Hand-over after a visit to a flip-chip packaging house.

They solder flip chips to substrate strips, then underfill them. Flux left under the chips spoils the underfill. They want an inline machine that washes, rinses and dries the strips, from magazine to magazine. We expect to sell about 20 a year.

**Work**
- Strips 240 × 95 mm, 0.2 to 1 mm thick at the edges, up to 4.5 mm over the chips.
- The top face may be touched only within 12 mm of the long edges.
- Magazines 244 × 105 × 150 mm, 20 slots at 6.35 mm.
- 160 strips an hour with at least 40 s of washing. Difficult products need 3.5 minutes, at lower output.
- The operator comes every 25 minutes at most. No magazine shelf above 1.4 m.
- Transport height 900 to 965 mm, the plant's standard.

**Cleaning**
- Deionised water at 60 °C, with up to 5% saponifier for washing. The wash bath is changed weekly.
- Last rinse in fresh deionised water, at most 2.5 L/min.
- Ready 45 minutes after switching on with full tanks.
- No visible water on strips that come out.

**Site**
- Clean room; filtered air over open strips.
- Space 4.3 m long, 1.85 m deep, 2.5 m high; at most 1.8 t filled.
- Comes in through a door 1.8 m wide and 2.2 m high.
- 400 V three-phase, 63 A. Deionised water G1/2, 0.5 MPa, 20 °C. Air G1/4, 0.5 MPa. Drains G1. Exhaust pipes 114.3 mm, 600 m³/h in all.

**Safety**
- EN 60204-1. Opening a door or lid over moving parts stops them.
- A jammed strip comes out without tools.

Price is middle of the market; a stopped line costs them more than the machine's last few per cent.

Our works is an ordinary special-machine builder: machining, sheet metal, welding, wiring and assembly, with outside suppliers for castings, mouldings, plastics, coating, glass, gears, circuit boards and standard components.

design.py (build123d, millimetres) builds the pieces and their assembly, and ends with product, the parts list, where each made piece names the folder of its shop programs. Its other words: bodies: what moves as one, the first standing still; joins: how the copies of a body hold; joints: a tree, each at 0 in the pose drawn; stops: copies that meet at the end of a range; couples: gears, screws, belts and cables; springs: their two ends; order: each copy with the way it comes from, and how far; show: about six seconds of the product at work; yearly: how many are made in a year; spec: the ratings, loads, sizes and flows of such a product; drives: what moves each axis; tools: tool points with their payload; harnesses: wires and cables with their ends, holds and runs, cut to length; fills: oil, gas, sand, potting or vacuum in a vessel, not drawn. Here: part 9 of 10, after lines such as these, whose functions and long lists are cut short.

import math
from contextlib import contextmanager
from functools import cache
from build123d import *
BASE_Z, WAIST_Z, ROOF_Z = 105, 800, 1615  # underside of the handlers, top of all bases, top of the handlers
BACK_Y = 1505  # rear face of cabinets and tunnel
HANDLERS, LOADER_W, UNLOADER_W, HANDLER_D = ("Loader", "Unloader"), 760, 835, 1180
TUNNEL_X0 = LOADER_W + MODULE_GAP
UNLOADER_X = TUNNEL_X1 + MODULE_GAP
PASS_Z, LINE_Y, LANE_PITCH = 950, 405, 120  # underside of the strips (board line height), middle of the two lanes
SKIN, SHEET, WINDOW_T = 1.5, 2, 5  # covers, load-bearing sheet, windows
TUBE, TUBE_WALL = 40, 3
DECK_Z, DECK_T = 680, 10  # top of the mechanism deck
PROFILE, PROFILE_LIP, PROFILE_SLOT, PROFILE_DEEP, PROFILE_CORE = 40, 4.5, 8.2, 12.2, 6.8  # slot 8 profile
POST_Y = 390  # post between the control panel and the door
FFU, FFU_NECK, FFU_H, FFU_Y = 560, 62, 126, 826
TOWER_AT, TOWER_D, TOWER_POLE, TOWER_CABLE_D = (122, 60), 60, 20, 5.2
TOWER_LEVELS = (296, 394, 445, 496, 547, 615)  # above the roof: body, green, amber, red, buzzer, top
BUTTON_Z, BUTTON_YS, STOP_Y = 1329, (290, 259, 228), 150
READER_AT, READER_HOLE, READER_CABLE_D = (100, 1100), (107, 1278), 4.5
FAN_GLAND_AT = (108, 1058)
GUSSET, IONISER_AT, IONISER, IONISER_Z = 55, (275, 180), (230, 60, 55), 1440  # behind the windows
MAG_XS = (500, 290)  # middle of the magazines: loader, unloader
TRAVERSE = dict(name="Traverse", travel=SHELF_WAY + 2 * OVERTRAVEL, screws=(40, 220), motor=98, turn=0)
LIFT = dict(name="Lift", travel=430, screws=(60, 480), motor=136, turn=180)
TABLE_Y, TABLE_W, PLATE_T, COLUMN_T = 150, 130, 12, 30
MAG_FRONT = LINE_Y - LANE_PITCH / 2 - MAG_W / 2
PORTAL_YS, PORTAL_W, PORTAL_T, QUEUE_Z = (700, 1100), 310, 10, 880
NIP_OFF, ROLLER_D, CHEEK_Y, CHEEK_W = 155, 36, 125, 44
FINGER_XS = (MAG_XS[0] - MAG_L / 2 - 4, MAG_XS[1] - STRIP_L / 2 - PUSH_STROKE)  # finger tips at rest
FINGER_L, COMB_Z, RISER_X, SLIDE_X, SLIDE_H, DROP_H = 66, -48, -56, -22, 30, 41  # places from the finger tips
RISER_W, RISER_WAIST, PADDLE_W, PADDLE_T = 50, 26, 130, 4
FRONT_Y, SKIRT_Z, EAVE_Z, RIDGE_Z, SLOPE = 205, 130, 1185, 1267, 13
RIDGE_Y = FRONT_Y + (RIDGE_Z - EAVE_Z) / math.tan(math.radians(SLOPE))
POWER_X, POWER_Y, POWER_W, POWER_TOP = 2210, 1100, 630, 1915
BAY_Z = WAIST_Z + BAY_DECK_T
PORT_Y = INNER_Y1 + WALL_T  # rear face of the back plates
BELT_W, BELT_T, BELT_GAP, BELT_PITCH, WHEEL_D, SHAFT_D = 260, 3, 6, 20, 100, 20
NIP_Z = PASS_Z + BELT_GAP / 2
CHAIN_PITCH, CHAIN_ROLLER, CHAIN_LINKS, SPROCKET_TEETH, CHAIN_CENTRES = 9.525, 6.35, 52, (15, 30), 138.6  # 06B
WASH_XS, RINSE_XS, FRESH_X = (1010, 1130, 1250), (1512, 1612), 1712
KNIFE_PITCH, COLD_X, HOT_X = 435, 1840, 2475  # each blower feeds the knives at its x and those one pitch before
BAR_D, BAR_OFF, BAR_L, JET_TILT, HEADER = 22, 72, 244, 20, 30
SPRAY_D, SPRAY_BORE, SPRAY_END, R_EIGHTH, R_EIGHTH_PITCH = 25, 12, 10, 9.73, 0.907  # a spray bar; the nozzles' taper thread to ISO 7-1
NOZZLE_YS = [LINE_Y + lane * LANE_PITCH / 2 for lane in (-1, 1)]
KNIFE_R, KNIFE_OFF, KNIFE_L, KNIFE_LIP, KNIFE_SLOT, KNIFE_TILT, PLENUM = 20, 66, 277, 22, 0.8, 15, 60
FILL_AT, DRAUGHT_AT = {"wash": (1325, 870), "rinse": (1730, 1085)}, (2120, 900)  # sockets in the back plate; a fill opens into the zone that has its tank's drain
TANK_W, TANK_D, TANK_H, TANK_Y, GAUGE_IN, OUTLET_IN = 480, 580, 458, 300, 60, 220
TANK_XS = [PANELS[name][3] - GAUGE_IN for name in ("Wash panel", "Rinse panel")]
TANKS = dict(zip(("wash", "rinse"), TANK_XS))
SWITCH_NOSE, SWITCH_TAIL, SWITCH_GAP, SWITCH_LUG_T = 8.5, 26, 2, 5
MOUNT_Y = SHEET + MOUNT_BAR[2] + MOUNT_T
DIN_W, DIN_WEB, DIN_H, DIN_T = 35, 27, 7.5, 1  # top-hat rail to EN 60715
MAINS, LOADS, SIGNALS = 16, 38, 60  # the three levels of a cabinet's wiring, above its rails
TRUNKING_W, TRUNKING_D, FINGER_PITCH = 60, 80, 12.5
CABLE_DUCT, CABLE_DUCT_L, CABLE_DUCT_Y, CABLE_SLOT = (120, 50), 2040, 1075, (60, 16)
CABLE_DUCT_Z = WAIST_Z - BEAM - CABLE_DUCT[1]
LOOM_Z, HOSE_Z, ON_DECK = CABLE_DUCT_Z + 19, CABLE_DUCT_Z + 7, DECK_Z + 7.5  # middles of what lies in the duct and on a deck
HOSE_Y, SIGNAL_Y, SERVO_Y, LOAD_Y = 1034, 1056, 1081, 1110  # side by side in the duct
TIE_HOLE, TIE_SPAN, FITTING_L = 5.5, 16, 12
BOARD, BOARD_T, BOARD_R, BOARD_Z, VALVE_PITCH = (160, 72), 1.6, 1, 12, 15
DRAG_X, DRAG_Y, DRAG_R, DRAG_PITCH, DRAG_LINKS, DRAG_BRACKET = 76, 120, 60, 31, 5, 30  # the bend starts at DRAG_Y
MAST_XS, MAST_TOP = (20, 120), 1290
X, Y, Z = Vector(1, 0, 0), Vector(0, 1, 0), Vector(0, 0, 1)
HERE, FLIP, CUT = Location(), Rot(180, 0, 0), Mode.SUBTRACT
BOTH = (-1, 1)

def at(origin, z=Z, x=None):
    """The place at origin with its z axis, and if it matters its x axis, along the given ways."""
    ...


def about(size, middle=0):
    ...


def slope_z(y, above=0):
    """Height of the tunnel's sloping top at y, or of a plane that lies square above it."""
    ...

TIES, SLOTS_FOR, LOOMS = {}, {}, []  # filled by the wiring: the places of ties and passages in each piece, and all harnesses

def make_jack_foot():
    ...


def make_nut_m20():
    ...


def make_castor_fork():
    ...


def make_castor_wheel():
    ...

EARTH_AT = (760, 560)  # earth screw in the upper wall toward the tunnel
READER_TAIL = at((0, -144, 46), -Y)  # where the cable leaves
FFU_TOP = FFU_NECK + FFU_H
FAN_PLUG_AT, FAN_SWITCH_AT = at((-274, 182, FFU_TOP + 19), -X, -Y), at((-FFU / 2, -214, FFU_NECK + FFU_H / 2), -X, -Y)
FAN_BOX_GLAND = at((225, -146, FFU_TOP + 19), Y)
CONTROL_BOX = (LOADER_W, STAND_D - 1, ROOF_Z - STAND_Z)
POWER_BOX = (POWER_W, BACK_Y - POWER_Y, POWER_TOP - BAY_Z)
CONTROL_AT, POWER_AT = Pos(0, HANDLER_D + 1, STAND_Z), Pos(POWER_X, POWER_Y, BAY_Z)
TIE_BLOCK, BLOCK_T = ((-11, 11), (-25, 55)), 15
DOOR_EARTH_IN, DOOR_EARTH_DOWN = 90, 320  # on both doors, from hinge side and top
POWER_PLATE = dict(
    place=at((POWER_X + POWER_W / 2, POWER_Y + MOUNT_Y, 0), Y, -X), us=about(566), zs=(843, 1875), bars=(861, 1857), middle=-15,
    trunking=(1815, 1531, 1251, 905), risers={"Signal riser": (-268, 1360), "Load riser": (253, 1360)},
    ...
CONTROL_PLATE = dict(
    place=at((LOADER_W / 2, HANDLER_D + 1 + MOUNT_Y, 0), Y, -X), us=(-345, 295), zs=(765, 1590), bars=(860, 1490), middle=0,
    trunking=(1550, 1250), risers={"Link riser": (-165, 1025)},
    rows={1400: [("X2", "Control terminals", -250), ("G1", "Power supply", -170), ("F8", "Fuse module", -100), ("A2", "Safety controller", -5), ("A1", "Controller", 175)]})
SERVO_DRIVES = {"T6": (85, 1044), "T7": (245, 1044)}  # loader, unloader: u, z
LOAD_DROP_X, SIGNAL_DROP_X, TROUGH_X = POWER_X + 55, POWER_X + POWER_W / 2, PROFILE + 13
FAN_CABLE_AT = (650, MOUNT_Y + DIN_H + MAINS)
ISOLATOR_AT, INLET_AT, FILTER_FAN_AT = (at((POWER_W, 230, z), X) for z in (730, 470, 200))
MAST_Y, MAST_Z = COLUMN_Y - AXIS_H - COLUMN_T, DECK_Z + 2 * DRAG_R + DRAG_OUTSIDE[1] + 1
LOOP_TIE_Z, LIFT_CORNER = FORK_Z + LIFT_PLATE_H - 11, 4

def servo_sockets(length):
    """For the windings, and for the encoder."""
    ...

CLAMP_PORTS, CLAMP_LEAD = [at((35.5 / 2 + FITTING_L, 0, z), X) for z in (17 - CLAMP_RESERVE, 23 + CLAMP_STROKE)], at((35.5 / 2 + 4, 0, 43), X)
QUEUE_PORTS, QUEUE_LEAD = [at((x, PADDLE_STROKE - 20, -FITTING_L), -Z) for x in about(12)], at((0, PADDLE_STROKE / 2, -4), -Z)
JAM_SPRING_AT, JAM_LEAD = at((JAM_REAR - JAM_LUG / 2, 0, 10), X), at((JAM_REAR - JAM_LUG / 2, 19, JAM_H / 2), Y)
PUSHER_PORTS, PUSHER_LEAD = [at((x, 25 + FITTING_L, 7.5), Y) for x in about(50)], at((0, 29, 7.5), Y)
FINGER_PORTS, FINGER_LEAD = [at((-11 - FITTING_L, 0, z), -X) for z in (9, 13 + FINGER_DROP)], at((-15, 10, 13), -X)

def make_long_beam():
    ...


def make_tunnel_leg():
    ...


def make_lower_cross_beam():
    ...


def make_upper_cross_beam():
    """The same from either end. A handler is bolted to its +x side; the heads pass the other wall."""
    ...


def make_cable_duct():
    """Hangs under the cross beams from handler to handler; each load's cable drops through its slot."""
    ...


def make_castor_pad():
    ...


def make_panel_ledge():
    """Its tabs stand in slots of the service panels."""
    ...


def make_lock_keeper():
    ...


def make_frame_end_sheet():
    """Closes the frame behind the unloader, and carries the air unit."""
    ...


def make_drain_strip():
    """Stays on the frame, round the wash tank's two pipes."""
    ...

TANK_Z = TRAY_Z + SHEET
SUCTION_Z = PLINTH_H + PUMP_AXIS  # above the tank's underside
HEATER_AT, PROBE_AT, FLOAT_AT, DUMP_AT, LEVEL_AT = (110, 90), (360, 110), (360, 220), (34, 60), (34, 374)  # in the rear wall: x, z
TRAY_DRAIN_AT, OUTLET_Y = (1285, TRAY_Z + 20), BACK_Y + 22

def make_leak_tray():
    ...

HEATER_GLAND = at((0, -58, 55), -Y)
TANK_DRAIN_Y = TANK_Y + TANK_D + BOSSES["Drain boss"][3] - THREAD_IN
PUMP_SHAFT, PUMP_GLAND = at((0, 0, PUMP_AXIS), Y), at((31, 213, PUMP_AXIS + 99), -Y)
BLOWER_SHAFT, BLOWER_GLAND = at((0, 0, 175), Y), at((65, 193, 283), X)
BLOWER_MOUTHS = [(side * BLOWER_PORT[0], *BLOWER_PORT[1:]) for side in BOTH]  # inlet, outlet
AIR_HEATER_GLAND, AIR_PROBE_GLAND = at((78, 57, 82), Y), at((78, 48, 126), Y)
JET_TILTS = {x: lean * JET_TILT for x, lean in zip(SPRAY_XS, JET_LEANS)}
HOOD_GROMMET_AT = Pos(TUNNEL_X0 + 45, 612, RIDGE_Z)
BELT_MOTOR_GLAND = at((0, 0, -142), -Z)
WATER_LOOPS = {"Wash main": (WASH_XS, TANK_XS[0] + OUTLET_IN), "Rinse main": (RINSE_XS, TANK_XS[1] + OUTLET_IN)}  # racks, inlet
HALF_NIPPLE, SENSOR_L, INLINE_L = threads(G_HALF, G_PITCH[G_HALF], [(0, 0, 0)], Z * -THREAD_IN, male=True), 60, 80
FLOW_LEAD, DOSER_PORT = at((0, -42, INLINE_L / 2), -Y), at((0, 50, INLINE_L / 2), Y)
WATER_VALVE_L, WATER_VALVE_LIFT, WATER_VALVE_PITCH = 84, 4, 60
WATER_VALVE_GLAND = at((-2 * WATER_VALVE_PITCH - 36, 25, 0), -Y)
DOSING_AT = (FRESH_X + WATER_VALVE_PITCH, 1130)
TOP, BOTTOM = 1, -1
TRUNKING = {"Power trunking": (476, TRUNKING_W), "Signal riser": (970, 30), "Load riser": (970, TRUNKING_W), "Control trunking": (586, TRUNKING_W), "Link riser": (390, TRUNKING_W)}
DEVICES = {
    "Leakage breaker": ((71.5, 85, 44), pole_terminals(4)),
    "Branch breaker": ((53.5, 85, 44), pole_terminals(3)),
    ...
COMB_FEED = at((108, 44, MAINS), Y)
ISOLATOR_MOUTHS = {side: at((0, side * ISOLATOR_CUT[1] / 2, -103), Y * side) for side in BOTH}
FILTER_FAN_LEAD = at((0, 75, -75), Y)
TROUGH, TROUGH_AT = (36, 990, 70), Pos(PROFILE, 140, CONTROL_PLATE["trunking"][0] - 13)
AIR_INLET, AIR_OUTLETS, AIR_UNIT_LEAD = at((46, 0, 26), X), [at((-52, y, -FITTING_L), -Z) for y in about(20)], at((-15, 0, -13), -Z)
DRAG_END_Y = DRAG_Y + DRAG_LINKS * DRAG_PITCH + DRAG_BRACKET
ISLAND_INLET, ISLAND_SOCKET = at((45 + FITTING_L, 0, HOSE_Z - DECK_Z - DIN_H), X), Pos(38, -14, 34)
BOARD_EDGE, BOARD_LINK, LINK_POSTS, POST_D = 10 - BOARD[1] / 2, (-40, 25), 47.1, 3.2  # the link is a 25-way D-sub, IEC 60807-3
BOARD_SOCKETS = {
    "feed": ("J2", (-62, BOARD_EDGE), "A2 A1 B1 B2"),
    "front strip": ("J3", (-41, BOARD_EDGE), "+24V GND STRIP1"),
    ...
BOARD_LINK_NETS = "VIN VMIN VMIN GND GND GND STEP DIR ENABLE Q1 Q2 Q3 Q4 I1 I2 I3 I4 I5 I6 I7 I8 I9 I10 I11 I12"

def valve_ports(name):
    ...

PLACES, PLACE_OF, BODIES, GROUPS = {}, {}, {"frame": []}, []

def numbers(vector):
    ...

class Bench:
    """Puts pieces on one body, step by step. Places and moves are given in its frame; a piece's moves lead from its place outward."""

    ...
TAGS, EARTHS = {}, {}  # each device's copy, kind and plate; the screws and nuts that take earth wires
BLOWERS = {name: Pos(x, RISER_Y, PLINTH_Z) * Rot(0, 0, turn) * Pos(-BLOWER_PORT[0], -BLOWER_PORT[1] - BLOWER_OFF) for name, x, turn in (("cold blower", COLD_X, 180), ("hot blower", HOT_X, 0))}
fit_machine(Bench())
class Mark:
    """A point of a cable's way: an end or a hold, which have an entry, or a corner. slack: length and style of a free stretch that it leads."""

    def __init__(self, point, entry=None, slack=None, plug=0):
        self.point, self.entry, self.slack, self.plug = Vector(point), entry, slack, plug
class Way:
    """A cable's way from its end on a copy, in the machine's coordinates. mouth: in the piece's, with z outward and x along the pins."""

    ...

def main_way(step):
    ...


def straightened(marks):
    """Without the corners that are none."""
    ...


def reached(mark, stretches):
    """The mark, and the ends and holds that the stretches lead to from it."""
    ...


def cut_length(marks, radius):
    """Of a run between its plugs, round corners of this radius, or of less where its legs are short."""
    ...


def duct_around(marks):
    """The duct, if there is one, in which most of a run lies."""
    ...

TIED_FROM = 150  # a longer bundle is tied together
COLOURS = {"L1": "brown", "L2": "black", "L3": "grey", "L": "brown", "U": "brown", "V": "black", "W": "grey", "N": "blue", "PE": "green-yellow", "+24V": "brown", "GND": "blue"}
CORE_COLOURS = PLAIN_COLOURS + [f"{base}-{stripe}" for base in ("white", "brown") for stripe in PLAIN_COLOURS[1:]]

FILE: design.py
class Loom:
    """A harness. Its first cable is led from end to end; each further one as far as the harness, which it then follows in the same direction."""

    def __init__(self, name, after=None):
        self.name, self.after, self.lines, self.ends, self.wires, self.cables, self.members = name, after or WIRED_AFTER, [], {}, [], [], []
        LOOMS.append(self)

    def add(self, circuit, stock, cores, amps, start, finish, neutral=None):
        (kind, bend, *d), ways = stock, (start, finish)
        if not self.lines:
            self.lines.append(straightened(start.marks + finish.marks[::-1]))
            self.ends = {way.name: way.marks[0] for way in ways}
        for way, sense in zip(ways, (1, -1)):
            if way.name not in self.ends:
                self.ends[way.name] = way.marks[0]
                self.branch(way.marks, sense, bend)
        self.members.append(({self.ends[way.name] for way in ways}, bend * (stock in SPRINGY)))
        strands = [(core if core in ("PE", "GND") else f"{circuit} {core}".strip(), *(way.first + k for way in ways), COLOURS.get(core, CORE_COLOURS[k])) for k, core in enumerate(cores.split())]
        less = {"PE": 0, **({f"{circuit} N": neutral} if neutral else {})}
        if kind.endswith("mm2"):
            self.wires += [[net, f"{start.name}.{a}", f"{finish.name}.{b}", f"{kind} {colour}", less.get(net, amps)] for net, a, b, colour in strands]
        else:
            self.cables.append({"kind": kind, "from": start.name, "to": finish.name, **dict(zip("d", d))})
            if strands:
                self.cables[-1]["cores"] = [[net, str(a), str(b), colour, less.get(net, amps)] for net, a, b, colour in strands]

    def branch(self, marks, sense, bend):
        """Leads the marks on to the nearest point of the harness, and along it by the bend's radius to a breakout."""
        def foot(line, k):
            a, b = (mark.point for mark in line[::sense][k:k + 2])
            return a + (b - a) * min(max((marks[-1].point - a).dot(b - a) / (b - a).length ** 2, 0), 1)

        legs = [(line, k) for line in self.lines for k in range(len(line) - 1)]
        line, k = min(legs, key=lambda leg: round((foot(*leg) - marks[-1].point).length, 2))
        marks = [*marks, Mark(foot(line, k))]
        fork = marks[-1]
        while True:
            if k + 1 == len(line):  # the branch that it has met ends here, on another
                line = next(other for other in self.lines if fork in other[1:-1])
                k = line[::sense].index(fork)
            k, behind = k + 1, fork
            fork = line[::sense][k]
            beyond = (fork.point - marks[-1].point).length - bend
            if fork.entry == {} and -1 < beyond < 15:
                break
            if beyond > 0:
                fork = Mark(fork.point - (fork.point - behind.point).normalized() * min(beyond, (fork.point - behind.point).length - 8), {})
                line.insert(k if sense > 0 else len(line) - k, fork)
                break
        self.lines.append(straightened([*marks, fork])[::sense])

    def listed(self):
        names, holds, stretches, runs = {mark: name for name, mark in self.ends.items()}, {}, [], []
        for line in self.lines:
            for before, mark, after in zip(line, line[1:], line[2:]):
                if mark.entry is not None:
                    names[mark] = f"{'hold' if mark.entry else 'breakout'} {len(holds) + 1}"
                    along = (after.point - before.point).normalized()
                    holds[names[mark]] = {**mark.entry, "at": numbers(mark.point), "along": numbers(main_way(along) if mark.entry else along)}
            stops = [k for k, mark in enumerate(line) if mark.entry is not None]
            stretches += [line[a:b + 1] for a, b in zip(stops, stops[1:])]
        for marks in stretches:
            side = reached(marks[0], [other for other in stretches if other is not marks])
            bends, duct = [bend for ends, bend in self.members if len(ends & side) == 1], duct_around(marks)
            length, style = marks[1].slack or (0, {"dressed": True, **duct})
            if any(bends) and not (duct or length):
                length = cut_length(marks, max(bends))
                style = {"cover": "ties"} if len(bends) > 1 and length > TIED_FROM else {}
            points = [] if "chain" in style else [numbers(mark.point) for mark in marks[1:-1]]
            runs.append({"via": [names[marks[0]], length, *points, names[marks[-1]]], **style})
        return {"name": self.name, "after": self.after, "ends": {name: mark.entry for name, mark in self.ends.items()}, "holds": holds, "runs": runs, "wires": self.wires, "cables": self.cables}


def room(copy, xs, ys, zs):
    a, b = ((PLACE_OF[copy] * Pos(*corner)).position for corner in zip(xs, ys, zs))
    return list(map(min, a, b)), list(map(max, a, b))


WIRED_AFTER = "Roof edge guard-1"  # the three modules stand bolted together, with both cabinets on them
DUCT_ROOMS = {copy: room(copy, *sizes) for copy, sizes in {
    **{copy: (*map(about, sizes), (0, TRUNKING_D)) for copy in PLACE_OF for name, sizes in TRUNKING.items() if copy.startswith(name)},
    "Cable duct-1": (about(CABLE_DUCT_L), about(CABLE_DUCT[0]), (0, CABLE_DUCT[1])), "Cable trough-1": [(0, size) for size in TROUGH]}.items()}

# Supplies
#   3 x 400 V, N, PE, 52 A   from the works through the inlet gland, the isolator Q0 and the leakage breaker F0
#   400 V behind the stop    contactors K1 and K2 in series, worked by the safety controller A2, to the comb and F2 to F7
#   230 V, 2.5 A             F1, X1, link cable, X2: the power supply G1 and both fan filter units
#   230 V behind the stop    F7, 6 A: the servo drives T6 and T7 and the belt driver T5
#   24 V, 10 A               G1, then a channel of F8 for each of A1, A2, A3, T6, T7, screen and ioniser; a relay of A2 switches VM for the boards
#   air, 0.5 MPa             G1/4 of the air unit, whose dump valve A2 works, to a valve island in each handler
# Loads, their drive or input, and the harness that reaches them
#   pumps, 3.2 A each        F2, inverters T1 and T2            Loads
#   blowers, 4.6 A each      F3, inverters T3 and T4            Loads
#   tank heaters, 13 A each  F4 and F5, relays V1 and V2        Loads
#   air heater, 5.8 A        F6, relay V3                       Loads
#   belt motor               T5                                 Loads
#   fan filter units         X1, X2                             Loads, Loader fan
#   servos and lift brakes   T6 (loader), T7 (unloader)         Servos
#   probes, level switches, resistivity cell, leak, pressure and flow sensors, draught switch, water valves: process station A3; Signals
#   four stop buttons, door and lid switches, reset button: A2; Signals and Operator panel
#   screen, reader, buttons, tower: controller A1; Operator panel and Reader
#   feed motors, valves, strip and magazine sensors, reed and jam switches: each handler's board, linked to A1; Signals and the handler's own
# What is laid: its kind, the radius of its bends, and its diameter where the kind doesn't tell it
MAIN_WIRE, FEED_WIRE, HEATER_WIRE, BRANCH_WIRE, THIN_WIRE, SIGNAL_WIRE = ("16 mm2", 20), ("6 mm2", 25), ("4 mm2", 20), ("2.5 mm2", 20), ("1.5 mm2", 20), ("0.75 mm2", 28)
LINK, HEATER, MOTOR, FAN_CABLE = ("5x1.5 cable", 32), ("4x4 cable", 56), ("4x1.5 screened cable", 50), ("3x1.5 cable", 50, 8)
SERVO, ENCODER, BUS, ETHERNET = ("6x0.5 screened robot cable", 48), ("6x0.14 screened robot cable", 48), ("2x0.25 screened twisted pair cable", 28), ("Cat6", 28, 5.5)
PAIR, SAFETY, SENSOR, STILL_LEAD, MOVING_LEAD = ("2x0.75 cable", 36), ("4x0.5 cable", 36), ("3x0.25 screened cable", 36), ("3x0.14 cable", 20), ("3x0.14 robot cable", 20)
HOT_CABLE, HOSE, SUPPLY_HOSE = ("4x2.5 silicone cable", 42, 9.6), ("PU hose 4x2.5", 26, 4), ("PU hose 6x4", 24, 6)
SUPPLY_CABLE, ROOF_CABLE, BELT_CABLE, BOARD_CABLE = ("5x16 cable", 80), ("3x1.5 cable", 28, 7.5), ("9x0.5 screened cable", 50), ("25x0.25 cable", 48)
DOSING_HOSE = ("PE hose 6x4", 30, 6)
SPRINGY = (DOSING_HOSE, SUPPLY_CABLE, ROOF_CABLE, BELT_CABLE, BOARD_CABLE, LINK, HEATER, HOT_CABLE, MOTOR, FAN_CABLE, SERVO, ENCODER, MOVING_LEAD, HOSE, SUPPLY_HOSE)  # these keep no shape outside a duct
PHASES, WINDINGS, CONTACTS = "L1 L2 L3", "U V W PE", "11 12 21 22"
UNDER_DECK, ON_BAY_DECK, SENSOR_TAIL = WAIST_Z - 5.5, BAY_Z + 4, 32
MAG_MIDDLES = (MAG_XS[0], UNLOADER_X + MAG_XS[1])
FIELD_X, SERVO_X = about(TIE_SPAN, DRAG_X)  # side by side in the drag chain, from a magazine's middle


def terminal(tag, label, first=1):
    """From a device's terminal into the middle of the duct in front of it."""
    copy, name, plate = TAGS[tag]
    (_, height, _), terminals = DEVICES[name]
    row = terminals[label]
    way = Way(copy, row.mouth(height), row.by, label, first, **({"pitch": row.pitch} if row.poles else {"keyed": "labelled"}))
    return way.to(z=min(plate["trunking"], key=lambda z: abs(z - way.marks[0].point.Z))) if name != "Servo drive" or row.side == TOP else way


def riser_x(plate, name):
    return plate["place"].position.X - plate["risers"][name][0]


def earth_ring(copy, m, out):
    """A ring under the copy, which is a screw or a nut."""
    seat = PLACE_OF[copy]
    return Way(copy, seat.inverse() * at(seat.position, out, seat.z_axis.direction), f"ring M{m}")


def into_duct(way, z=LOOM_Z):
    return way.through("Cable duct-1", CABLE_DUCT_Z).to(z=z)


def wire_power_cabinet():
    done, top = "Isolator-1", POWER_PLATE["trunking"][0]
    x, _, z = (POWER_AT * INLET_AT).position
    inlet, outlet = ({"copy": done, "mouth": ISOLATOR_MOUTHS[side], "by": "ferrule", "label": label, "pitch": 16} for side, label in zip(BOTH, ("line", "load")))
    Loom("Supply", done).add("works", SUPPLY_CABLE, f"{PHASES} N PE", 52, Way(**inlet).to(z=z).gripped("Inlet gland-1", x=x + 20), Way("Inlet gland-1", Pos(0, 0, 160) * FLIP, "open"), neutral=5)
    loom = Loom("Incoming", done)
    loom.add("isolated", MAIN_WIRE, PHASES, 52, Way(**outlet).to(z=top), terminal("F0", "top"))
    loom.add("isolated", MAIN_WIRE, "N", 9, Way(**outlet, first=4), terminal("F0", "top", 4))
    loom.add("", MAIN_WIRE, "PE", 0, Way(**outlet, first=5), terminal("X1", "earth"))
    loom.add("control", THIN_WIRE, "L", 2.5, terminal("F1", "top"), terminal("X1", "control"))
    loom.add("K1", MAIN_WIRE, PHASES, 50, terminal("K1", "top"), terminal("K2", "top"))
    loom = Loom("Mains", done)
    loom.add("mains", MAIN_WIRE, "N", 9, terminal("F0", "bottom", 4), terminal("X1", "neutral"))
    loom.add("mains", MAIN_WIRE, PHASES, 50, terminal("F0", "bottom"), terminal("K1", "bottom"))
    loom.add("mains", FEED_WIRE, "L1", 2.5, terminal("F0", "bottom"), terminal("F1", "bottom"))
    loom.add("K2", MAIN_WIRE, PHASES, 50, terminal("K2", "bottom"), Way("Comb busbar-1", COMB_FEED, "ferrule", pitch=18).to(z=POWER_PLATE["trunking"][1]))
    loom = Loom("Branch circuits", done)
    loom.add("drives", THIN_WIRE, "L N PE", 1, *(way.to(x=riser_x(POWER_PLATE, "Load riser")) for way in (terminal("T5", "line"), terminal("X1", "drives"))))
    loom.add("drives", THIN_WIRE, "L", 6, terminal("F7", "bottom"), terminal("X1", "drives", 4))
    for k in range(4):
        loom.add(f"F{2 + k // 2}", BRANCH_WIRE, PHASES, (3.8, 5.2)[k // 2], terminal(f"F{2 + k // 2}", "bottom"), terminal(f"T{1 + k}", "line"))  # twin ferrules
        loom.add("", BRANCH_WIRE, "PE", 0, terminal(f"T{1 + k}", "earth"), terminal("X1", "drives", 5 + k))
    for k, amps in enumerate(HEATER_AMPS):
        loom.add(f"F{4 + k}", HEATER_WIRE, PHASES, amps, terminal(f"F{4 + k}", "bottom"), terminal(f"V{1 + k}", "line"))
    loom = Loom("Fan and belt control", done)
    loom.add("cabinet fan", ("0.75 mm2", 10), "+24V GND", 0.5, Way("Cabinet fan-1", FILTER_FAN_LEAD).to(z=POWER_PLATE["trunking"][2]).to(y=POWER_Y + MOUNT_Y + DIN_H + SIGNALS), terminal("A3", "fan"))
    loom.add("belt", ("0.75 mm2", 10), "RUN SPEED ALARM GND", 0.02, terminal("T5", "control"), terminal("A3", "belt"))
    loom = Loom("Heater and inverter control", done)
    for k in (2, 1, 0):
        loom.add(f"V{1 + k}", SIGNAL_WIRE, "ON GND", 0.03, terminal("A3", "heaters", 1 + 2 * k), terminal(f"V{1 + k}", "control"))
    for before, after in zip(("A3", "T1", "T2", "T3"), ("T1", "T2", "T3", "T4")):
        loom.add("RS-485", BUS, "A B", 0.05, terminal(before, "bus"), terminal(after, "bus"))


def wire_control_cabinet():
    Loom("Supply input").add("control", THIN_WIRE, "L N PE", 1.3, terminal("X2", "supply"), terminal("G1", "line"))
    Loom("Supply output").add("G1", BRANCH_WIRE, "+24V GND", 10, terminal("G1", "out"), terminal("F8", "feed"))
    loom = Loom("Logic supply")
    loom.add("A1", SIGNAL_WIRE, "+24V GND", 1.5, terminal("F8", "logic"), terminal("A1", "supply"))
    loom.add("A2", SIGNAL_WIRE, "+24V GND", 4, terminal("F8", "logic", 3), terminal("A2", "supply"))
    loom.add("", SIGNAL_WIRE, "VMIN GND", 3, terminal("A2", "relays"), terminal("A1", "supply", 3))
    mains, control = Loom("Drive mains"), Loom("Drive control")
    for k, tag in enumerate(reversed(SERVO_DRIVES)):
        mains.add("drives", THIN_WIRE, "L N PE", 2.5, terminal("X2", "drives", 1 + 3 * k), terminal(tag, "line"))
        control.add(tag, SIGNAL_WIRE, "+24V GND", 0.8, terminal("F8", "drives", 1 + 2 * k), terminal(tag, "control"))
        control.add(tag, SIGNAL_WIRE, "STO1 STO2", 0.02, terminal("A2", "torque_off", 1 + 2 * k), terminal(tag, "control", 3))
    control.add("", ETHERNET, "", 0, terminal("A1", "drives"), terminal("T6", "bus_in"))
    control.add("", ETHERNET, "", 0, terminal("T6", "bus_out"), terminal("T7", "bus_in"))
    x, y, _ = (CONTROL_AT * Pos(*FAN_CABLE_AT)).position
    rear, top = FFU_Y + FFU / 2, ROOF_Z + FFU_TOP + 4.5
    fan = Way("Loader fan housing-1", FAN_BOX_GLAND).to(y=710).to(y=780, z=top).stuck("Loader fan housing-1", y=820).stuck("Loader fan housing-1", y=950)
    fan.stuck("Loader fan housing-1", y=rear - 25).to(y=rear + 35).to(z=ROOF_Z + 130).to(x, y, ROOF_Z + 40)
    Loom("Loader fan").add("control", ROOF_CABLE, "L N PE", 0.4, terminal("X2", "fan"), fan.gripped(f"Grommet-{len(PLACES['Grommet'])}", z=ROOF_Z - 1))


HEATER_AMPS, DOOR_STRAP = (13, 13, 5.8), 400

def wire_loads():
    loom, plate = Loom("Loads"), "Control cabinet plate-1"
    link = terminal("X2", "link").to(z=1190).to(700, CONTROL_PLATE["place"].position.Y + 6, 1110).ties(plate, z=(1070, 940, 810)).to(z=LOOM_Z).to(y=LOAD_Y)
    loom.add("link", LINK, "L N L2 N2 PE", 5, terminal("X1", "link").to(x=LOAD_DROP_X).to(z=WAIST_Z - 10).to(y=LOAD_Y, z=LOOM_Z), link)
    plug, leg = Way("Unloader fan housing-1", FAN_PLUG_AT * at((-30, -18, 15), -Y), "heavy-duty 3", drawn="Fan plug-1", fitted_in_place=True), MAG_MIDDLES[1] - PORTAL_W / 2 + 12
    (x, y), high = (UNLOADER_X + FAN_GLAND_AT[0], FAN_GLAND_AT[1]), WAIST_Z + EARTH_AT[1]
    plug.hanging(186, (x, y, ROOF_Z + 50)).gripped("Fan gland-1", z=ROOF_Z + 17).to(z=1560).to(leg, LOAD_Y, high + 50)
    loom.add("control", FAN_CABLE, "L N PE", 0.4, terminal("X1", "fan"), plug.ties("Shelf portal-4", z=(1185, 1060, 975, 830)).to(z=LOOM_Z).to(x=LOAD_DROP_X))
    earths = [earth_ring(EARTHS["deck"], 6, X).to(x=POWER_X - 105, z=WAIST_Z - 3).to(z=LOOM_Z)]
    for k, (x, lane) in enumerate(((LOADER_W - 3, LOADER_W - PROFILE - 8), (UNLOADER_X + 3, leg))):
        cover = f"Inner upper cover-{k + 1}"
        ring = earth_ring(EARTHS[k], 5, Y).to(x, EARTH_AT[0] + 40).stuck(cover, y=900).stuck(cover, y=LOAD_Y - 40).to(y=LOAD_Y)
        earths.append(ring.to(x=lane) if k else ring.stuck(cover, z=1200).stuck(cover, z=1020).to(z=920).to(x=lane, z=860).to(z=LOOM_Z))
    inverters = (terminal("T1", "motor").to(x=LOAD_DROP_X), terminal("T2", "motor"))
    for k, (stage, x) in enumerate(TANKS.items(), 1):
        heater = Way(f"Tank heater-{k}", HEATER_GLAND).to(z=420).to(y=LOAD_Y, z=620)
        loom.add(f"{stage} heater", HEATER, f"{PHASES} PE", HEATER_AMPS[k - 1], terminal(f"V{k}", "load"), into_duct(heater))
        loom.add(f"{stage} pump", MOTOR, WINDINGS, 3.2, inverters[k - 1], into_duct(Way(f"Pump-{k}", PUMP_GLAND).to(y=LOAD_Y)))
        earths.append(Way(EARTHS[stage], Pos(0, 0, 3), "ring M4").to(y=LOAD_Y - 60).to(*heater.marks[2].point))  # a lug bent square
    cold = into_duct(Way("Blower-1", BLOWER_GLAND).to(x=COLD_X - 60).to(y=LOAD_Y, z=610))
    hot = Way("Blower-2", BLOWER_GLAND).to(x=HOT_X + 120).to(z=730).to(y=750, z=UNDER_DECK - 5).to(y=800, z=UNDER_DECK).ties("Bay deck-1", y=(840, 980)).to(y=1040).to(y=LOAD_Y, z=LOOM_Z)
    for tag, name, way in zip(("T3", "T4"), BLOWERS, (cold, hot)):
        loom.add(name, MOTOR, WINDINGS, 4.6, terminal(tag, "motor"), way)
    loom.add("air heater", HOT_CABLE, f"{PHASES} PE", HEATER_AMPS[2], terminal("V3", "load"), into_duct(Way("Air heater-1", AIR_HEATER_GLAND).to(y=LOAD_Y)))
    belt = Way("Belt motor-1", BELT_MOTOR_GLAND).to(y=900).through("Bay deck-1", WAIST_Z).to(z=WAIST_Z - 34).to(y=1045).to(y=LOAD_Y, z=LOOM_Z)
    loom.add("belt motor", BELT_CABLE, f"{WINDINGS} HA HB HC +5V GND", 1, terminal("T5", "motor"), belt)
    low, rear = DECK_Z + 3, HANDLER_D - TUBE - 2
    earths.append(earth_ring(EARTHS["Loader"], 6, X).to(x=420, z=low).to(450, rear).stuck("Loader deck-1", x=480).stuck("Loader deck-1", x=640).to(x=670).to(700, rear + 30).to(z=LOOM_Z))
    base = earth_ring(EARTHS["Unloader"], 6, -X).to(x=3227, z=low).to(3197, rear).stuck("Unloader deck-1", x=3170).stuck("Unloader deck-1", x=3020)
    earths.append(base.to(x=2965).to(2935, LOAD_Y, LOOM_Z))
    for k, way in enumerate(earths, 1):
        loom.add("", FEED_WIRE, "PE", 0, terminal("X1", "bonding", k), way)


def bond_cabinets():
    """Each shell and each door has an earth wire of its own; a door's hangs along the hinge."""
    Loom("Power cabinet earth").add("", MAIN_WIRE, "PE", 0, terminal("X1", "shell").to(y=POWER_Y + 160).to(x=POWER_X + SHEET + BLOCK_T + 4), earth_ring(EARTHS["Power"], 6, -Y))
    down = terminal("X2", "shell").to(y=PLACE_OF[EARTHS["Control"]].position.Y).to(x=LOADER_W - SHEET - BLOCK_T - 4)
    Loom("Control cabinet earth").add("", FEED_WIRE, "PE", 0, down, earth_ring(EARTHS["Control"], 6, Z))
    for k, (title, tag, place, (w, d, h)) in enumerate((("Power", "X1", POWER_AT, POWER_BOX), ("Control", "X2", CONTROL_AT, CONTROL_BOX)), 1):
        (x, y, z), top = (place * Pos(w - DOOR_EARTH_IN, d, h - SHEET - 3)).position, f"{title} cabinet top-1"
        way = terminal(tag, "door").to(y=y - d + 150)
        if title == "Power":
            way.to(z=z).stuck(top, x=x - 230).stuck(top, x=x - 70)
        way.to(x=x, z=z).stuck(top, y=y - 90).hanging(DOOR_STRAP, (x, y - 50, z - 30), (x - 50, y - 40, z - 140), (x, y - 10, z - 240))
        Loom(f"{title} door earth", f"Cabinet hinge pin-{k}").add("", FEED_WIRE, "PE", 0, way, earth_ring(EARTHS[f"{title.lower()} cabinet door"], 6, Z))


def board_socket(end, ref, point, by="side-entry XH", high=3, first=1):
    return Way(f"Handler board-{end + 1}", Pos(*point, BOARD_T + high), by, ref, first, board=f"Handler board-{end + 1}", ref=ref, keyed="labelled")


def door_switch(end):
    return Way(f"Door switch-{end + 1}", at((-35, 34, TROUGH_X - PROFILE), -X))


def wire_signals():
    loom, deck, link_x = Loom("Signals"), "Bay deck-1", riser_x(CONTROL_PLATE, "Link riser")
    down = terminal("K1", "coil").to(x=riser_x(POWER_PLATE, "Signal riser")).to(z=POWER_PLATE["trunking"][3]).to(x=SIGNAL_DROP_X).to(z=LOOM_Z + 50).to(y=SIGNAL_Y + 36).to(y=SIGNAL_Y, z=LOOM_Z)
    loom.add("K1", SAFETY, "A1 A2 21 22", 0.2, down, terminal("A2", "K1").to(x=link_x).to(z=LOOM_Z).to(y=SIGNAL_Y))
    loom.add("K2", SAFETY, "A1 A2 21 22", 0.2, terminal("K2", "coil"), terminal("A2", "K2"))
    loom.add("A3", PAIR, "+24V GND", 1.3, terminal("A3", "supply"), terminal("F8", "station"))
    loom.add("", ETHERNET, "", 0, terminal("A3", "net"), terminal("A1", "station"))
    low, x = DECK_Z + 4, UNLOADER_X + UNLOADER_W - TROUGH_X
    door = door_switch(1).to(z=1120).to(x + 9.5, POST_Y + 12, 1060).stuck("Cage post-10", z=900).to(z=870).to(x=x - 10, z=780).to(z=low)
    door.ties("Unloader deck-1", after="Queue paddle-2", y=(480, 665, 850))  # beside a cover, the ties are threaded while the handler is still open
    door.to(y=SIGNAL_Y).ties("Unloader deck-1", x=(3480, 3260)).to(x=3180).to(x=3110, z=LOOM_Z).to(x=SIGNAL_DROP_X)
    loom.add("unloader door", SAFETY, CONTACTS, 0.02, door, terminal("A2", "unloader_door"))
    rear, far = (Way(f"Service stop-{k}", at((0, 0, -47), -Z), "ferrule", pitch=3.5) for k in (1, 2))
    far.to(x=x - 40).to(z=1270).to(x + 22, POST_Y - PROFILE / 2 - 3.5, 1170).stuck("Cage post-10", z=1130).stuck("Cage post-10", z=1000).to(z=960)
    loom.add("unloader stop", SAFETY, CONTACTS, 0.02, far.to(x=x - 16, z=860).to(x - 10, POST_Y + 12, 760), terminal("A2", "unloader_stop"))
    rear.to(y=1410).to(z=ON_BAY_DECK).ties(deck, y=(1360, 1240, 1120)).to(y=SIGNAL_Y)
    loom.add("rear stop", SAFETY, CONTACTS, 0.02, rear.through(deck, WAIST_Z).to(z=LOOM_Z), terminal("A2", "rear_stop"))
    for end, name in enumerate(("loader", "unloader")):
        link = board_socket(end, "J1", BOARD_LINK, "D-sub 25", 12.5).to(z=790).to(y=980)
        loom.add("", BOARD_CABLE, BOARD_LINK_NETS, 0.5, link.to(y=SIGNAL_Y, z=LOOM_Z) if end else link.to(link_x, 1100, LOOM_Z), terminal("A1", name))
    button = Way("Stop body-1", at((0, -7.5, -41), -Y), "ferrule", pitch=3.5).to(z=950).to(y=PROFILE + 3.5, z=880).stuck("Loader cage rail-1", z=WAIST_Z + 30)
    button.to(z=750).to(690, 60, low).ties("Loader deck-1", after="Queue paddle-1", y=range(120, 1001, 220))
    loom.add("window stop", SAFETY, CONTACTS, 0.02, button.to(y=SIGNAL_Y).to(x=630, z=LOOM_Z), terminal("A2", "window_stop"))
    dump = Way("Air unit-1", AIR_UNIT_LEAD).to(x=2750).to(z=UNDER_DECK + 2).stuck(deck, y=1270).to(y=1230).to(y=SIGNAL_Y, z=WAIST_Z - 40)
    loom.add("dump valve", PAIR, "ON GND", 0.1, dump, terminal("A2", "air"))
    dryer = Way("Lid switch-1", Pos(0, 0, SWITCH_TAIL), "M8 4").to(z=ON_BAY_DECK).ties(deck, y=(690, 840, 990)).to(y=SIGNAL_Y)
    x, y, _ = HOOD_GROMMET_AT.position
    wet = Way("Lid switch-2", Pos(0, 0, SWITCH_TAIL), "M8 4", fitted_in_place=True).to(x=x - 30).to(x, 330, slope_z(330, 3.5)).to(y=RIDGE_Y - 30, z=slope_z(RIDGE_Y - 30, 3.5)).to(y=RIDGE_Y + 10, z=RIDGE_Z + 28).to(y=y)
    wet.gripped("Grommet-1", z=RIDGE_Z - 1).to(z=1190).to(TUNNEL_X0 + SHEET + 4, 700).tie("Bay entry wall-1", y=760).tie("Bay entry wall-1", after="Grommet-1", y=1000).to(y=SIGNAL_Y)
    wet.tie("Bay entry wall-1", z=960).to(z=920).to(x=870, z=850)
    for name, way in (("dryer_lid", dryer), ("wet_lid", wet)):
        loom.add(name, SAFETY, "+24V GND OSSD1 OSSD2", 0.05, way.through(deck, WAIST_Z).to(z=LOOM_Z), terminal("A2", name))
    valve = Way("Water valve-1", WATER_VALVE_GLAND).to(z=ON_BAY_DECK).ties(deck, after="Grommet-1", y=(1420, 1270, 1120)).to(y=SIGNAL_Y)
    loom.add("water valve", SAFETY, "FRESH WASH RINSE GND", 0.4, terminal("A3", "valve"), valve.through(deck, WAIST_Z).to(z=LOOM_Z))
    flow = Way("Flow sensor-1", FLOW_LEAD).to(z=ON_BAY_DECK).ties(deck, x=(1770,)).to(x=valve.marks[0].point.X)
    loom.add("flow", SENSOR, "+24V GND OUT", 0.05, terminal("A3", "flow"), flow)
    for k, stage in enumerate(TANKS, 1):
        sensor = Way(f"Pressure sensor-{k}", Pos(0, 0, SENSOR_L))
        x = sensor.marks[0].point.X
        sensor.to(x=x - 40).to(z=940).to(x=x + 30, z=870).to(z=ON_BAY_DECK).ties(deck, y=(1125,)).to(y=SIGNAL_Y)
        loom.add(f"{stage} pressure", SENSOR, "+24V GND OUT", 0.02, terminal("A3", f"{stage}_pressure"), sensor.through(deck, WAIST_Z).to(z=LOOM_Z))
    draught = Way("Draught switch-1", Pos(0, 0, SENSOR_L)).to(y=680).to(z=ON_BAY_DECK).ties(deck, y=(740, 865, 990)).to(y=SIGNAL_Y)
    loom.add("draught", PAIR, "+24V OK", 0.01, terminal("A3", "draught"), draught.through(deck, WAIST_Z).to(z=LOOM_Z))
    for k, stage in enumerate(TANKS, 1):
        loom.add(f"{stage} probe", SENSOR, "A B C", 0.001, terminal("A3", f"{stage}_probe"), into_duct(Way(f"Tank probe-{k}", Pos(0, 0, 45)).to(y=SIGNAL_Y)))
        loom.add(f"{stage} level", PAIR, "+24V LOW", 0.01, terminal("A3", f"{stage}_level"), Way(f"Level switch-{2 * k - 1}", Pos(0, 0, 26)).to(y=SIGNAL_Y))
    loom.add("wash full", PAIR, "+24V FULL", 0.01, terminal("A3", "wash_full"), Way("Level switch-2", Pos(0, 0, 26)).to(y=SIGNAL_Y))
    loom.add("resistivity", SENSOR, "+24V GND OUT", 0.05, terminal("A3", "resistivity"), Way("Resistivity cell-1", Pos(0, 0, 70)).to(y=SIGNAL_Y))
    leak = Way("Leak sensor-1", at((0, -18, 8), -Y)).to(y=1240, z=TANK_Z + 3).stuck("Leak tray-1", y=1180).to(y=1140).to(TANK_XS[0] + PROBE_AT[0], SIGNAL_Y)
    loom.add("leak", SENSOR, "+24V GND WET", 0.02, terminal("A3", "leak"), leak)
    probe = Way("Air heater-1", AIR_PROBE_GLAND).to(y=SIGNAL_Y).to(x=HOT_X - 45, z=640)
    loom.add("air probe", ("2x0.25 screened thermocouple cable", 36), "K+ K-", 0.001, terminal("A3", "air_probe"), into_duct(probe))


def down_the_mast(way, end, x):
    """From the mast's top through the drag chain to the deck, in the lane at x."""
    mast, x, upper = f"Cable mast-{end + 1}", MAG_MIDDLES[end] + x, MAST_Z - 8.5
    ties = (DRAG_Y + DRAG_BRACKET + 15, DRAG_END_Y + 15)
    way.ties(mast, z=(1065, 955)).hanging(178, (x, MAST_Y + 34, upper + 42), cover="ties").tie(mast, "tongue", y=ties[0], z=upper, along=-Y)
    way.hanging(round(sum(ties) - 2 * DRAG_Y + math.pi * DRAG_R), *[(x, DRAG_Y - DRAG_R, z) for z in (upper, ON_DECK)], chain=True)
    return way.ties(f"{HANDLERS[end]} deck-1", y=(ties[1], 380, 476, 625))


def wire_servos():
    loom, plate, on_plate = Loom("Servos"), "Control cabinet plate-1", CONTROL_PLATE["place"].position.Y + 10
    for end, tag in ((1, "T7"), (0, "T6")):
        mid, name = MAG_MIDDLES[end], HANDLERS[end].lower()
        for axis in (LIFT, TRAVERSE):
            for k, part, stock, plug, cores, amps in ((1, "encoder", ENCODER, "M12 8", "+5V GND D+ D- BAT+ BAT-", 0.15), (0, "motor", SERVO, "M12 power 6", f"{WINDINGS} BR+ BR-", 2.8)):
                label = f"{axis['name'].lower()}_{part}"
                amplifier = terminal(tag, label).to(z=890).to(y=on_plate, z=805)
                motor = Way(f"{axis['name']} motor-{end + 1}", servo_sockets(axis["motor"])[k], plug, part).to(x=mid + (162 if axis is LIFT else 128))
                if axis is TRAVERSE and k:
                    motor.to(y=650).to(mid + SERVO_X, 760, ON_DECK + 1.5)
                elif k:
                    motor.to(z=1390).to(mid + 104, MAST_Y + 6.5, 1310).ties(f"Cable mast-{end + 1}", z=(MAST_TOP - 20, 1170))
                    down_the_mast(motor, end, SERVO_X).tie(f"{HANDLERS[end]} deck-1", y=715, z=ON_DECK + 1.5).ties(f"{HANDLERS[end]} deck-1", y=(840, 930))
                    if end:
                        motor.to(y=980).to(y=SERVO_Y, z=LOOM_Z)
                        amplifier.ties(plate, x=(250, 410, 520)).to(x=MAG_MIDDLES[0] + SERVO_X).to(z=LOOM_Z).to(y=SERVO_Y)
                    else:
                        motor.tie("Loader deck-1", y=1030).to(y=SERVO_Y - 10).to(y=SERVO_Y + 44, z=LOOM_Z)
                loom.add(f"{name} {label}", stock, cores, amps, amplifier, motor)


def wire_handler(end):
    title, mid, k = HANDLERS[end], MAG_MIDDLES[end], end + 1
    deck, island, mast, done = f"{title} deck-1", f"Valve island-{k}", f"Cable mast-{k}", f"Queue paddle-{k}"
    loom, inward, across_y = Loom(f"{title} field", done), -BOTH[end], 672

    def to_lane(way):
        return way.to(x=mid + 25).to(x=mid + FIELD_X, z=ON_DECK + 2.5)

    def cable(name, way, stock=STILL_LEAD, amps=0.03, first=1):
        ref, point, nets = BOARD_SOCKETS[name]
        cores = nets.split()[first - 1:][:int(stock[0].partition("x")[0])]
        loom.add("", stock, " ".join(cores), amps, to_lane(board_socket(end, ref, point, first=first)), way)

    def ends_of(copy, ports):
        return [Way(copy, port, "fitting", f"{name} {'AB'[n]}") for name, pair in ports.items() for n, port in enumerate(pair)]

    def connect(name, ways, lead=STILL_LEAD):
        for valve, way in zip(ends_of(island, {name: valve_ports(name)}), ways):
            loom.add("", HOSE, "", 0, to_lane(valve), way)
        cable(name, ways[2], lead)

    def cylinder_ends(copy, ports, lead):
        return [*ends_of(copy, {"port": ports}), Way(copy, lead)]

    loop_x, loop_y, on_mast = mid + TABLE_W / 2 + 6, MAG_FRONT - PLATE_T / 2, MAST_Y + 6
    clamp = [way.to(x=loop_x).to(y=loop_y) for way in cylinder_ends(f"Clamp cylinder-{k}", CLAMP_PORTS, CLAMP_LEAD)]
    meeting = clamp[0].marks[-1].point
    clamp[0].tie(f"Lift table-{k}", z=LOOP_TIE_Z).hanging(390, (mid + 78, (loop_y + on_mast) / 2, 935), cover="spiral")
    clamp[0].tie(mast, x=mid + 85, y=on_mast, z=1190).to(z=1230).to(x=mid + 55).tie(mast, z=1170)
    down_the_mast(clamp[0], end, FIELD_X).to(y=across_y, z=ON_DECK + 2.5)
    connect("clamp", clamp, MOVING_LEAD)
    cable("magazine", Way(f"Magazine sensor-{k}", Pos(0, 0, SENSOR_TAIL - PLATE_T + 0.5)).to(y=loop_y - 46).to(z=meeting.Z).to(*meeting), MOVING_LEAD)
    pusher = [way.to(y=480) for way in cylinder_ends(f"Pusher cylinder-{k}", PUSHER_PORTS, PUSHER_LEAD)]
    pusher[0].to(x=mid - FIELD_X).tie(deck, y=625).to(y=across_y, z=ON_DECK + 2.5 * end).tie(deck, x=mid)
    connect("pusher", pusher)
    sensors = sorted((f"Strip sensor-{2 * end + n}" for n in (1, 2)), key=lambda copy: PLACE_OF[copy].position.Y)
    feed = Way(f"Feed motor-{k}", at((0, 27, -42.5), Y), "JST XH 4").to(z=848).to(mid + inward * (NIP_OFF - CHEEK_W / 2 - 3.5), 250)
    feed.stuck(f"Roller cheek-{2 * end + 1}", y=LINE_Y - CHEEK_Y - PLATE_T / 2).to(y=295).to(PLACE_OF[sensors[0]].position.X, 325).to(y=LINE_Y + CHEEK_Y - 5.5).tie(f"Roller cheek-{2 * end + 2}", z=790)
    cable("feed", feed.to(z=ON_DECK).to(x=mid - FIELD_X) if end else feed.to(z=722).to(x=mid + 94), ("4x0.34 cable", 20), 1.2)
    for name, copy in zip(("front strip", "rear strip"), sensors):
        cable(name, Way(copy, Pos(0, 0, SENSOR_TAIL - 4)))
    riser, y = UNLOADER_X * end + FINGER_XS[end] + RISER_X, LINE_Y + RISER_WAIST / 2 + (3, 7.5)[end]

    def down_the_riser(way):
        way.to(z=825).to(y=y, z=795).tie(f"{title} riser-1", z=775).hanging(245, (riser, y + 6, 745), (riser + 6, y + 60, 702), (riser + 16, 585, ON_DECK - 2)).tie(deck, y=625)
        return way.to(y=across_y).tie(deck, x=mid - 130)

    jam = Way(f"Jam slide-{k}", JAM_LEAD).to(y=450)
    if end:
        finger = [way.to(x=riser - 42).to(y=450).to(x=riser, z=870) for way in cylinder_ends("Finger cylinder-1", FINGER_PORTS, FINGER_LEAD)]
        down_the_riser(finger[0])
        connect("finger", finger, MOVING_LEAD)
    jam.to(x=riser, z=890).to(z=870)
    cable("pusher", jam if end else down_the_riser(jam), MOVING_LEAD, first=4)

    queue = cylinder_ends(f"Queue cylinder-{k}", QUEUE_PORTS, QUEUE_LEAD)
    for valve, port, x in zip(ends_of(island, {"queue": valve_ports("queue")}), queue[1::-1], (26, 12)):
        Loom(f"{title} {valve.name[-7:]}", done).add("", HOSE, "", 0, valve.to(x=mid + x), port.to(z=800))
    ref, point, nets = BOARD_SOCKETS["queue"]
    Loom(f"{title} queue switches", done).add("", STILL_LEAD, nets, 0.03, board_socket(end, ref, point).to(z=790), queue[2].to(z=845))
    ref, point, nets = BOARD_SOCKETS["valves"]
    Loom(f"{title} valves", done).add("", ("5x0.25 cable", 20), nets, 0.2, board_socket(end, ref, point).to(z=780), Way(island, ISLAND_SOCKET, "M8 5").to(z=780))


def wire_operator_panel():
    behind, drop_y, top = 100, 355, CONTROL_PLATE["trunking"][0]
    loom = Loom("Operator panel")

    def back_of(copy, depth, by="ferrule", x=0, y=0, **more):
        return Way(copy, at((x, y, -depth), -Z), by, **more).to(x=behind)

    start = terminal("A2", "panel_stop").to(x=TROUGH_X).to(y=drop_y).through("Cable trough-1", TROUGH_AT.position.Z).to(z=top - 45).to(x=behind, z=top - 85).to(z=BUTTON_Z)
    loom.add("panel stop", SAFETY, CONTACTS, 0.02, start, back_of("Stop body-2", 47, pitch=3.5))
    for tag, name in (("A1", "start"), ("A2", "reset"), ("A1", "halt")):
        loom.add(name, SAFETY, "13 14 LAMP GND", 0.02, terminal(tag, name), back_of(f"{name.title()} button-1", 38, "spade 2.8", pitch=3.5))
    loom.add("screen", PAIR, "+24V GND", 0.4, terminal("F8", "panel"), back_of("Screen housing-1", 39, "pluggable 5.08 2", -60, -38, label="supply").to(y=drop_y))
    loom.add("", ETHERNET, "", 0, terminal("A1", "screen"), back_of("Screen housing-1", 39, "RJ45", 0, -38, label="net"))
    loom.add("loader door", SAFETY, CONTACTS, 0.02, terminal("A2", "loader_door"), door_switch(0).through("Cable trough-1", TROUGH_AT.position.Z).to(z=top))
    tower = Way("Tower pole-1", Pos(0, 0, TOWER_LEVELS[0]) * FLIP, "ferrule", pitch=1.8).gripped("Tower pole-1", z=ROOF_Z).to(z=top).to(x=TROUGH_X).to(y=drop_y)
    loom.add("tower", ("5x0.25 cable", 36, TOWER_CABLE_D), "GREEN AMBER RED BUZZER GND", 0.1, terminal("A1", "tower"), tower)
    ioniser = Way("Ioniser-1", at((-IONISER[0] / 2, 0, IONISER_Z + 25 - ROOF_Z), -X)).to(x=125).to(TROUGH_X, 110, top)
    loom.add("ioniser", PAIR, "+24V GND", 0.2, terminal("F8", "panel", 3), ioniser)
    y, z = READER_HOLE
    reader = Way("Code reader-1", READER_TAIL).hanging(510, (-32, 125, 900), (-14, 160, 1080), (-22, 118, 1240), (-16, y, z)).gripped("Reader grommet-1", x=-SKIN / 2)
    reader.to(x=30).to(y=65).to(x=2.5, z=z + 45).stuck("Operator panel-1", z=z + 75).to(z=z + 131).to(x=behind)
    screen = back_of("Screen housing-1", 39, "pluggable 3.81 4", 80, -38, label="reader", fitted_in_place=True)
    Loom("Reader").add("reader", ("4x0.14 cable", 20, READER_CABLE_D), "+5V TX RX GND", 0.3, reader, screen)


def pipe_air():
    for end, x in enumerate((2710, 2785)):
        outlet = into_duct(Way("Air unit-1", AIR_OUTLETS[end], "fitting").to(x=x).to(y=HOSE_Y), HOSE_Z)
        Loom(f"{HANDLERS[end]} air").add("", SUPPLY_HOSE, "", 0, outlet, Way(f"Valve island-{end + 1}", ISLAND_INLET, "fitting").to(y=HOSE_Y))


wire_power_cabinet()
wire_control_cabinet()
wire_operator_panel()
wire_handler(0)
wire_handler(1)
wire_loads()
wire_signals()
wire_servos()
bond_cabinets()
pipe_air()
Loom("Saponifier").add("", DOSING_HOSE, "", 0, Way("Doser-1", DOSER_PORT, "fitting").to(z=DOSING_AT[1]), Way("Dosing inlet-1", Pos(0, 0, -20) * FLIP, "fitting"))


def carried(way):
    belt = round(math.degrees(way / (WHEEL_D / 2 + BELT_T)) * SPROCKET_TEETH[1] / SPROCKET_TEETH[0])
    roller = round(math.degrees(way / (ROLLER_D / 2)))
    rotors = {joint: way for joint in ("wash pump", "rinse pump", *BLOWERS, "loader fan", "unloader fan")}
    return {"strip": way, "belt motor": belt, "loader roller": roller, "unloader roller": roller, **rotors}


def both_handlers(**axes):
    return {f"{handler} {axis}": value for handler in ("loader", "unloader") for axis, value in axes.items()}


# ================================================================ water and air, from source to work
# Wash: 12 nozzles of 3.3 L/min take 40 L/min at 0.5 MPa, at which the inverter holds the main. Of the pump's 0.7 MPa, lift and hoses take 0.03,
# and the filter (20 L/min for each 250 of cartridge) 0.02 when clean and 0.17 when spent. A strip spends 4.3 minutes in the zone's 425 at 0.1 m/min.
# The water stands 13 deep over its drain, 2 under the weir's lowest slot. Rinse: 8 nozzles take 26 L/min. The narrowest fan is 124 wide on the 95 strip.
# Fresh water: four nozzles meter 2 L/min at 0.5 MPa, which leave by the rinse tank's own overflow, 13 deep.
# Filling takes 4 minutes for the rinse tank at 25 L/min, and 8 for the wash tank through the doser; its upper float calls for dosed make-up.
# The screen shows pressures and flow. Under 0.45 MPa, 1.5 L/min or 20 Pa of draught the controller feeds no more strips, and raises the alarm.
# Heat at 60 C: the fresh water takes 5.6 kW from 20 C, each zone loses about 3.5 to its exhaust and walls, and each pump gives 0.8.
# So the rinse needs 8.3 of its heater's 9 kW and the wash, with its make-up, 3.5; from cold they take half an hour.
# Hold-down: its belt lays 2.1 N on a strip through twelve studs (0.2% of its face), which gives 1.8 N of traction against 1.2 from the jets.
# Air: a blower's 190 m3/h leaves its four knives' slots, 0.8 x 277 each, at 60 m/s and 2.6 kPa; the heater adds up to 63 K.
# Exhaust: the dampers give the first two stacks 90 m3/h each and the last 320, at 9 m/s and 150 Pa, against the 275 Pa of its drain's fall.
# The stacks end open for the works' exhaust ducts. Tyres and studs grip strips whose edges are 0.2 to 1 thick; the belts pass 5 with the chips.
def jet(x):
    """Inside the tip of the upper front nozzle of the rack at x."""
    return Bench(at((x, NOZZLE_YS[0], NIP_Z + BAR_OFF), Y, -X) * Rot(0, 0, JET_TILTS[x])).point((0, -SPRAY_D / 2 - 7, 0))


FLOWS = [
    *[{"of": "water", "bar": 5, "in": [inlet, TANK_Y + TANK_D, TANK_Z + SUCTION_Z], "out": jet(racks[0]), "bore": 4} for racks, inlet in WATER_LOOPS.values()],
    {"of": "water", "bar": 5, "in": [FRESH_X, BACK_Y + 5, NIP_Z + BAR_OFF], "out": jet(FRESH_X), "open": {"fresh water": WATER_VALVE_LIFT}, "shut": {"fresh water": 0}, "bore": 3},
    *[{"of": "water", "bar": 5, "in": [FRESH_X, BACK_Y + 5, NIP_Z + BAR_OFF], "out": [x, PORT_Y + 5, z],
       "open": {f"{stage} fill": WATER_VALVE_LIFT}, "shut": {f"{stage} fill": 0}, "bore": 3} for stage, (x, z) in FILL_AT.items()],
    *[{"of": "water", "bar": 0.04, "in": [x + DUMP_AT[0], TANK_DRAIN_Y + 5, TANK_Z + DUMP_AT[1]], "out": [x + DUMP_AT[0], OUTLET_Y + 60, TANK_Z + DUMP_AT[1]],
       "open": {f"{stage} drain": 90}, "shut": {f"{stage} drain": 0}, "bore": 20} for stage, x in TANKS.items()],
    *[{"of": "air", "bar": 0.03, "in": Bench(place).point(BLOWER_MOUTHS[0]), "out": [x, LINE_Y, NIP_Z + KNIFE_OFF], "bore": 20} for place, x in zip(BLOWERS.values(), (COLD_X, HOT_X))],
]
WETTED = ("Tank wrapper", "Tank side", "Suction nipple", "Pump riser", "Feed hose", "Wash main", "Rinse main", "Fresh water hose", "Rack header", "Spray bar", "Nozzle",
          "Wet hood", "Wet floor", "Back plate", "Edge track", "Return rail", "Take-up block", "Mesh belt", "Hold-down belt", "Strainer", "Level gauge", "Port gasket", "Lid pane")

if __name__ == "__main__":
    assembly = Compound(children=[
        *[place * make_long_beam() for place in PLACES["Long beam"]],  # Long beam
        *[place * make_lower_cross_beam() for place in PLACES["Lower cross beam"]],  # Lower cross beam
        *[place * make_tunnel_leg() for place in PLACES["Tunnel leg"]],  # Tunnel leg
        *[place * make_upper_cross_beam() for place in PLACES["Upper cross beam"]],  # Upper cross beam
        *[place * make_cable_duct() for place in PLACES["Cable duct"]],  # Cable duct
        *[place * make_frame_end_sheet() for place in PLACES["Frame end sheet"]],  # Frame end sheet
        *[place * make_drain_strip() for place in PLACES["Drain strip"]],  # Drain strip
        *[place * make_panel_ledge() for place in PLACES["Panel ledge"]],  # Panel ledge
        *[place * make_lock_keeper() for place in PLACES["Lock keeper"]],  # Lock keeper
        *[place * make_castor_pad() for place in PLACES["Castor pad"]],  # Castor pad
        *[place * make_castor_fork() for place in PLACES["Castor fork"]],  # Castor fork
        *[place * make_castor_wheel() for place in PLACES["Castor wheel"]],  # Castor wheel
        *[place * make_jack_foot() for place in PLACES["Jack foot"]],  # Jack foot
        *[place * make_nut_m20() for place in PLACES["Nut M20"]],  # Nut M20
        *[place * make_leak_tray() for place in PLACES["Leak tray"]],  # Leak tray
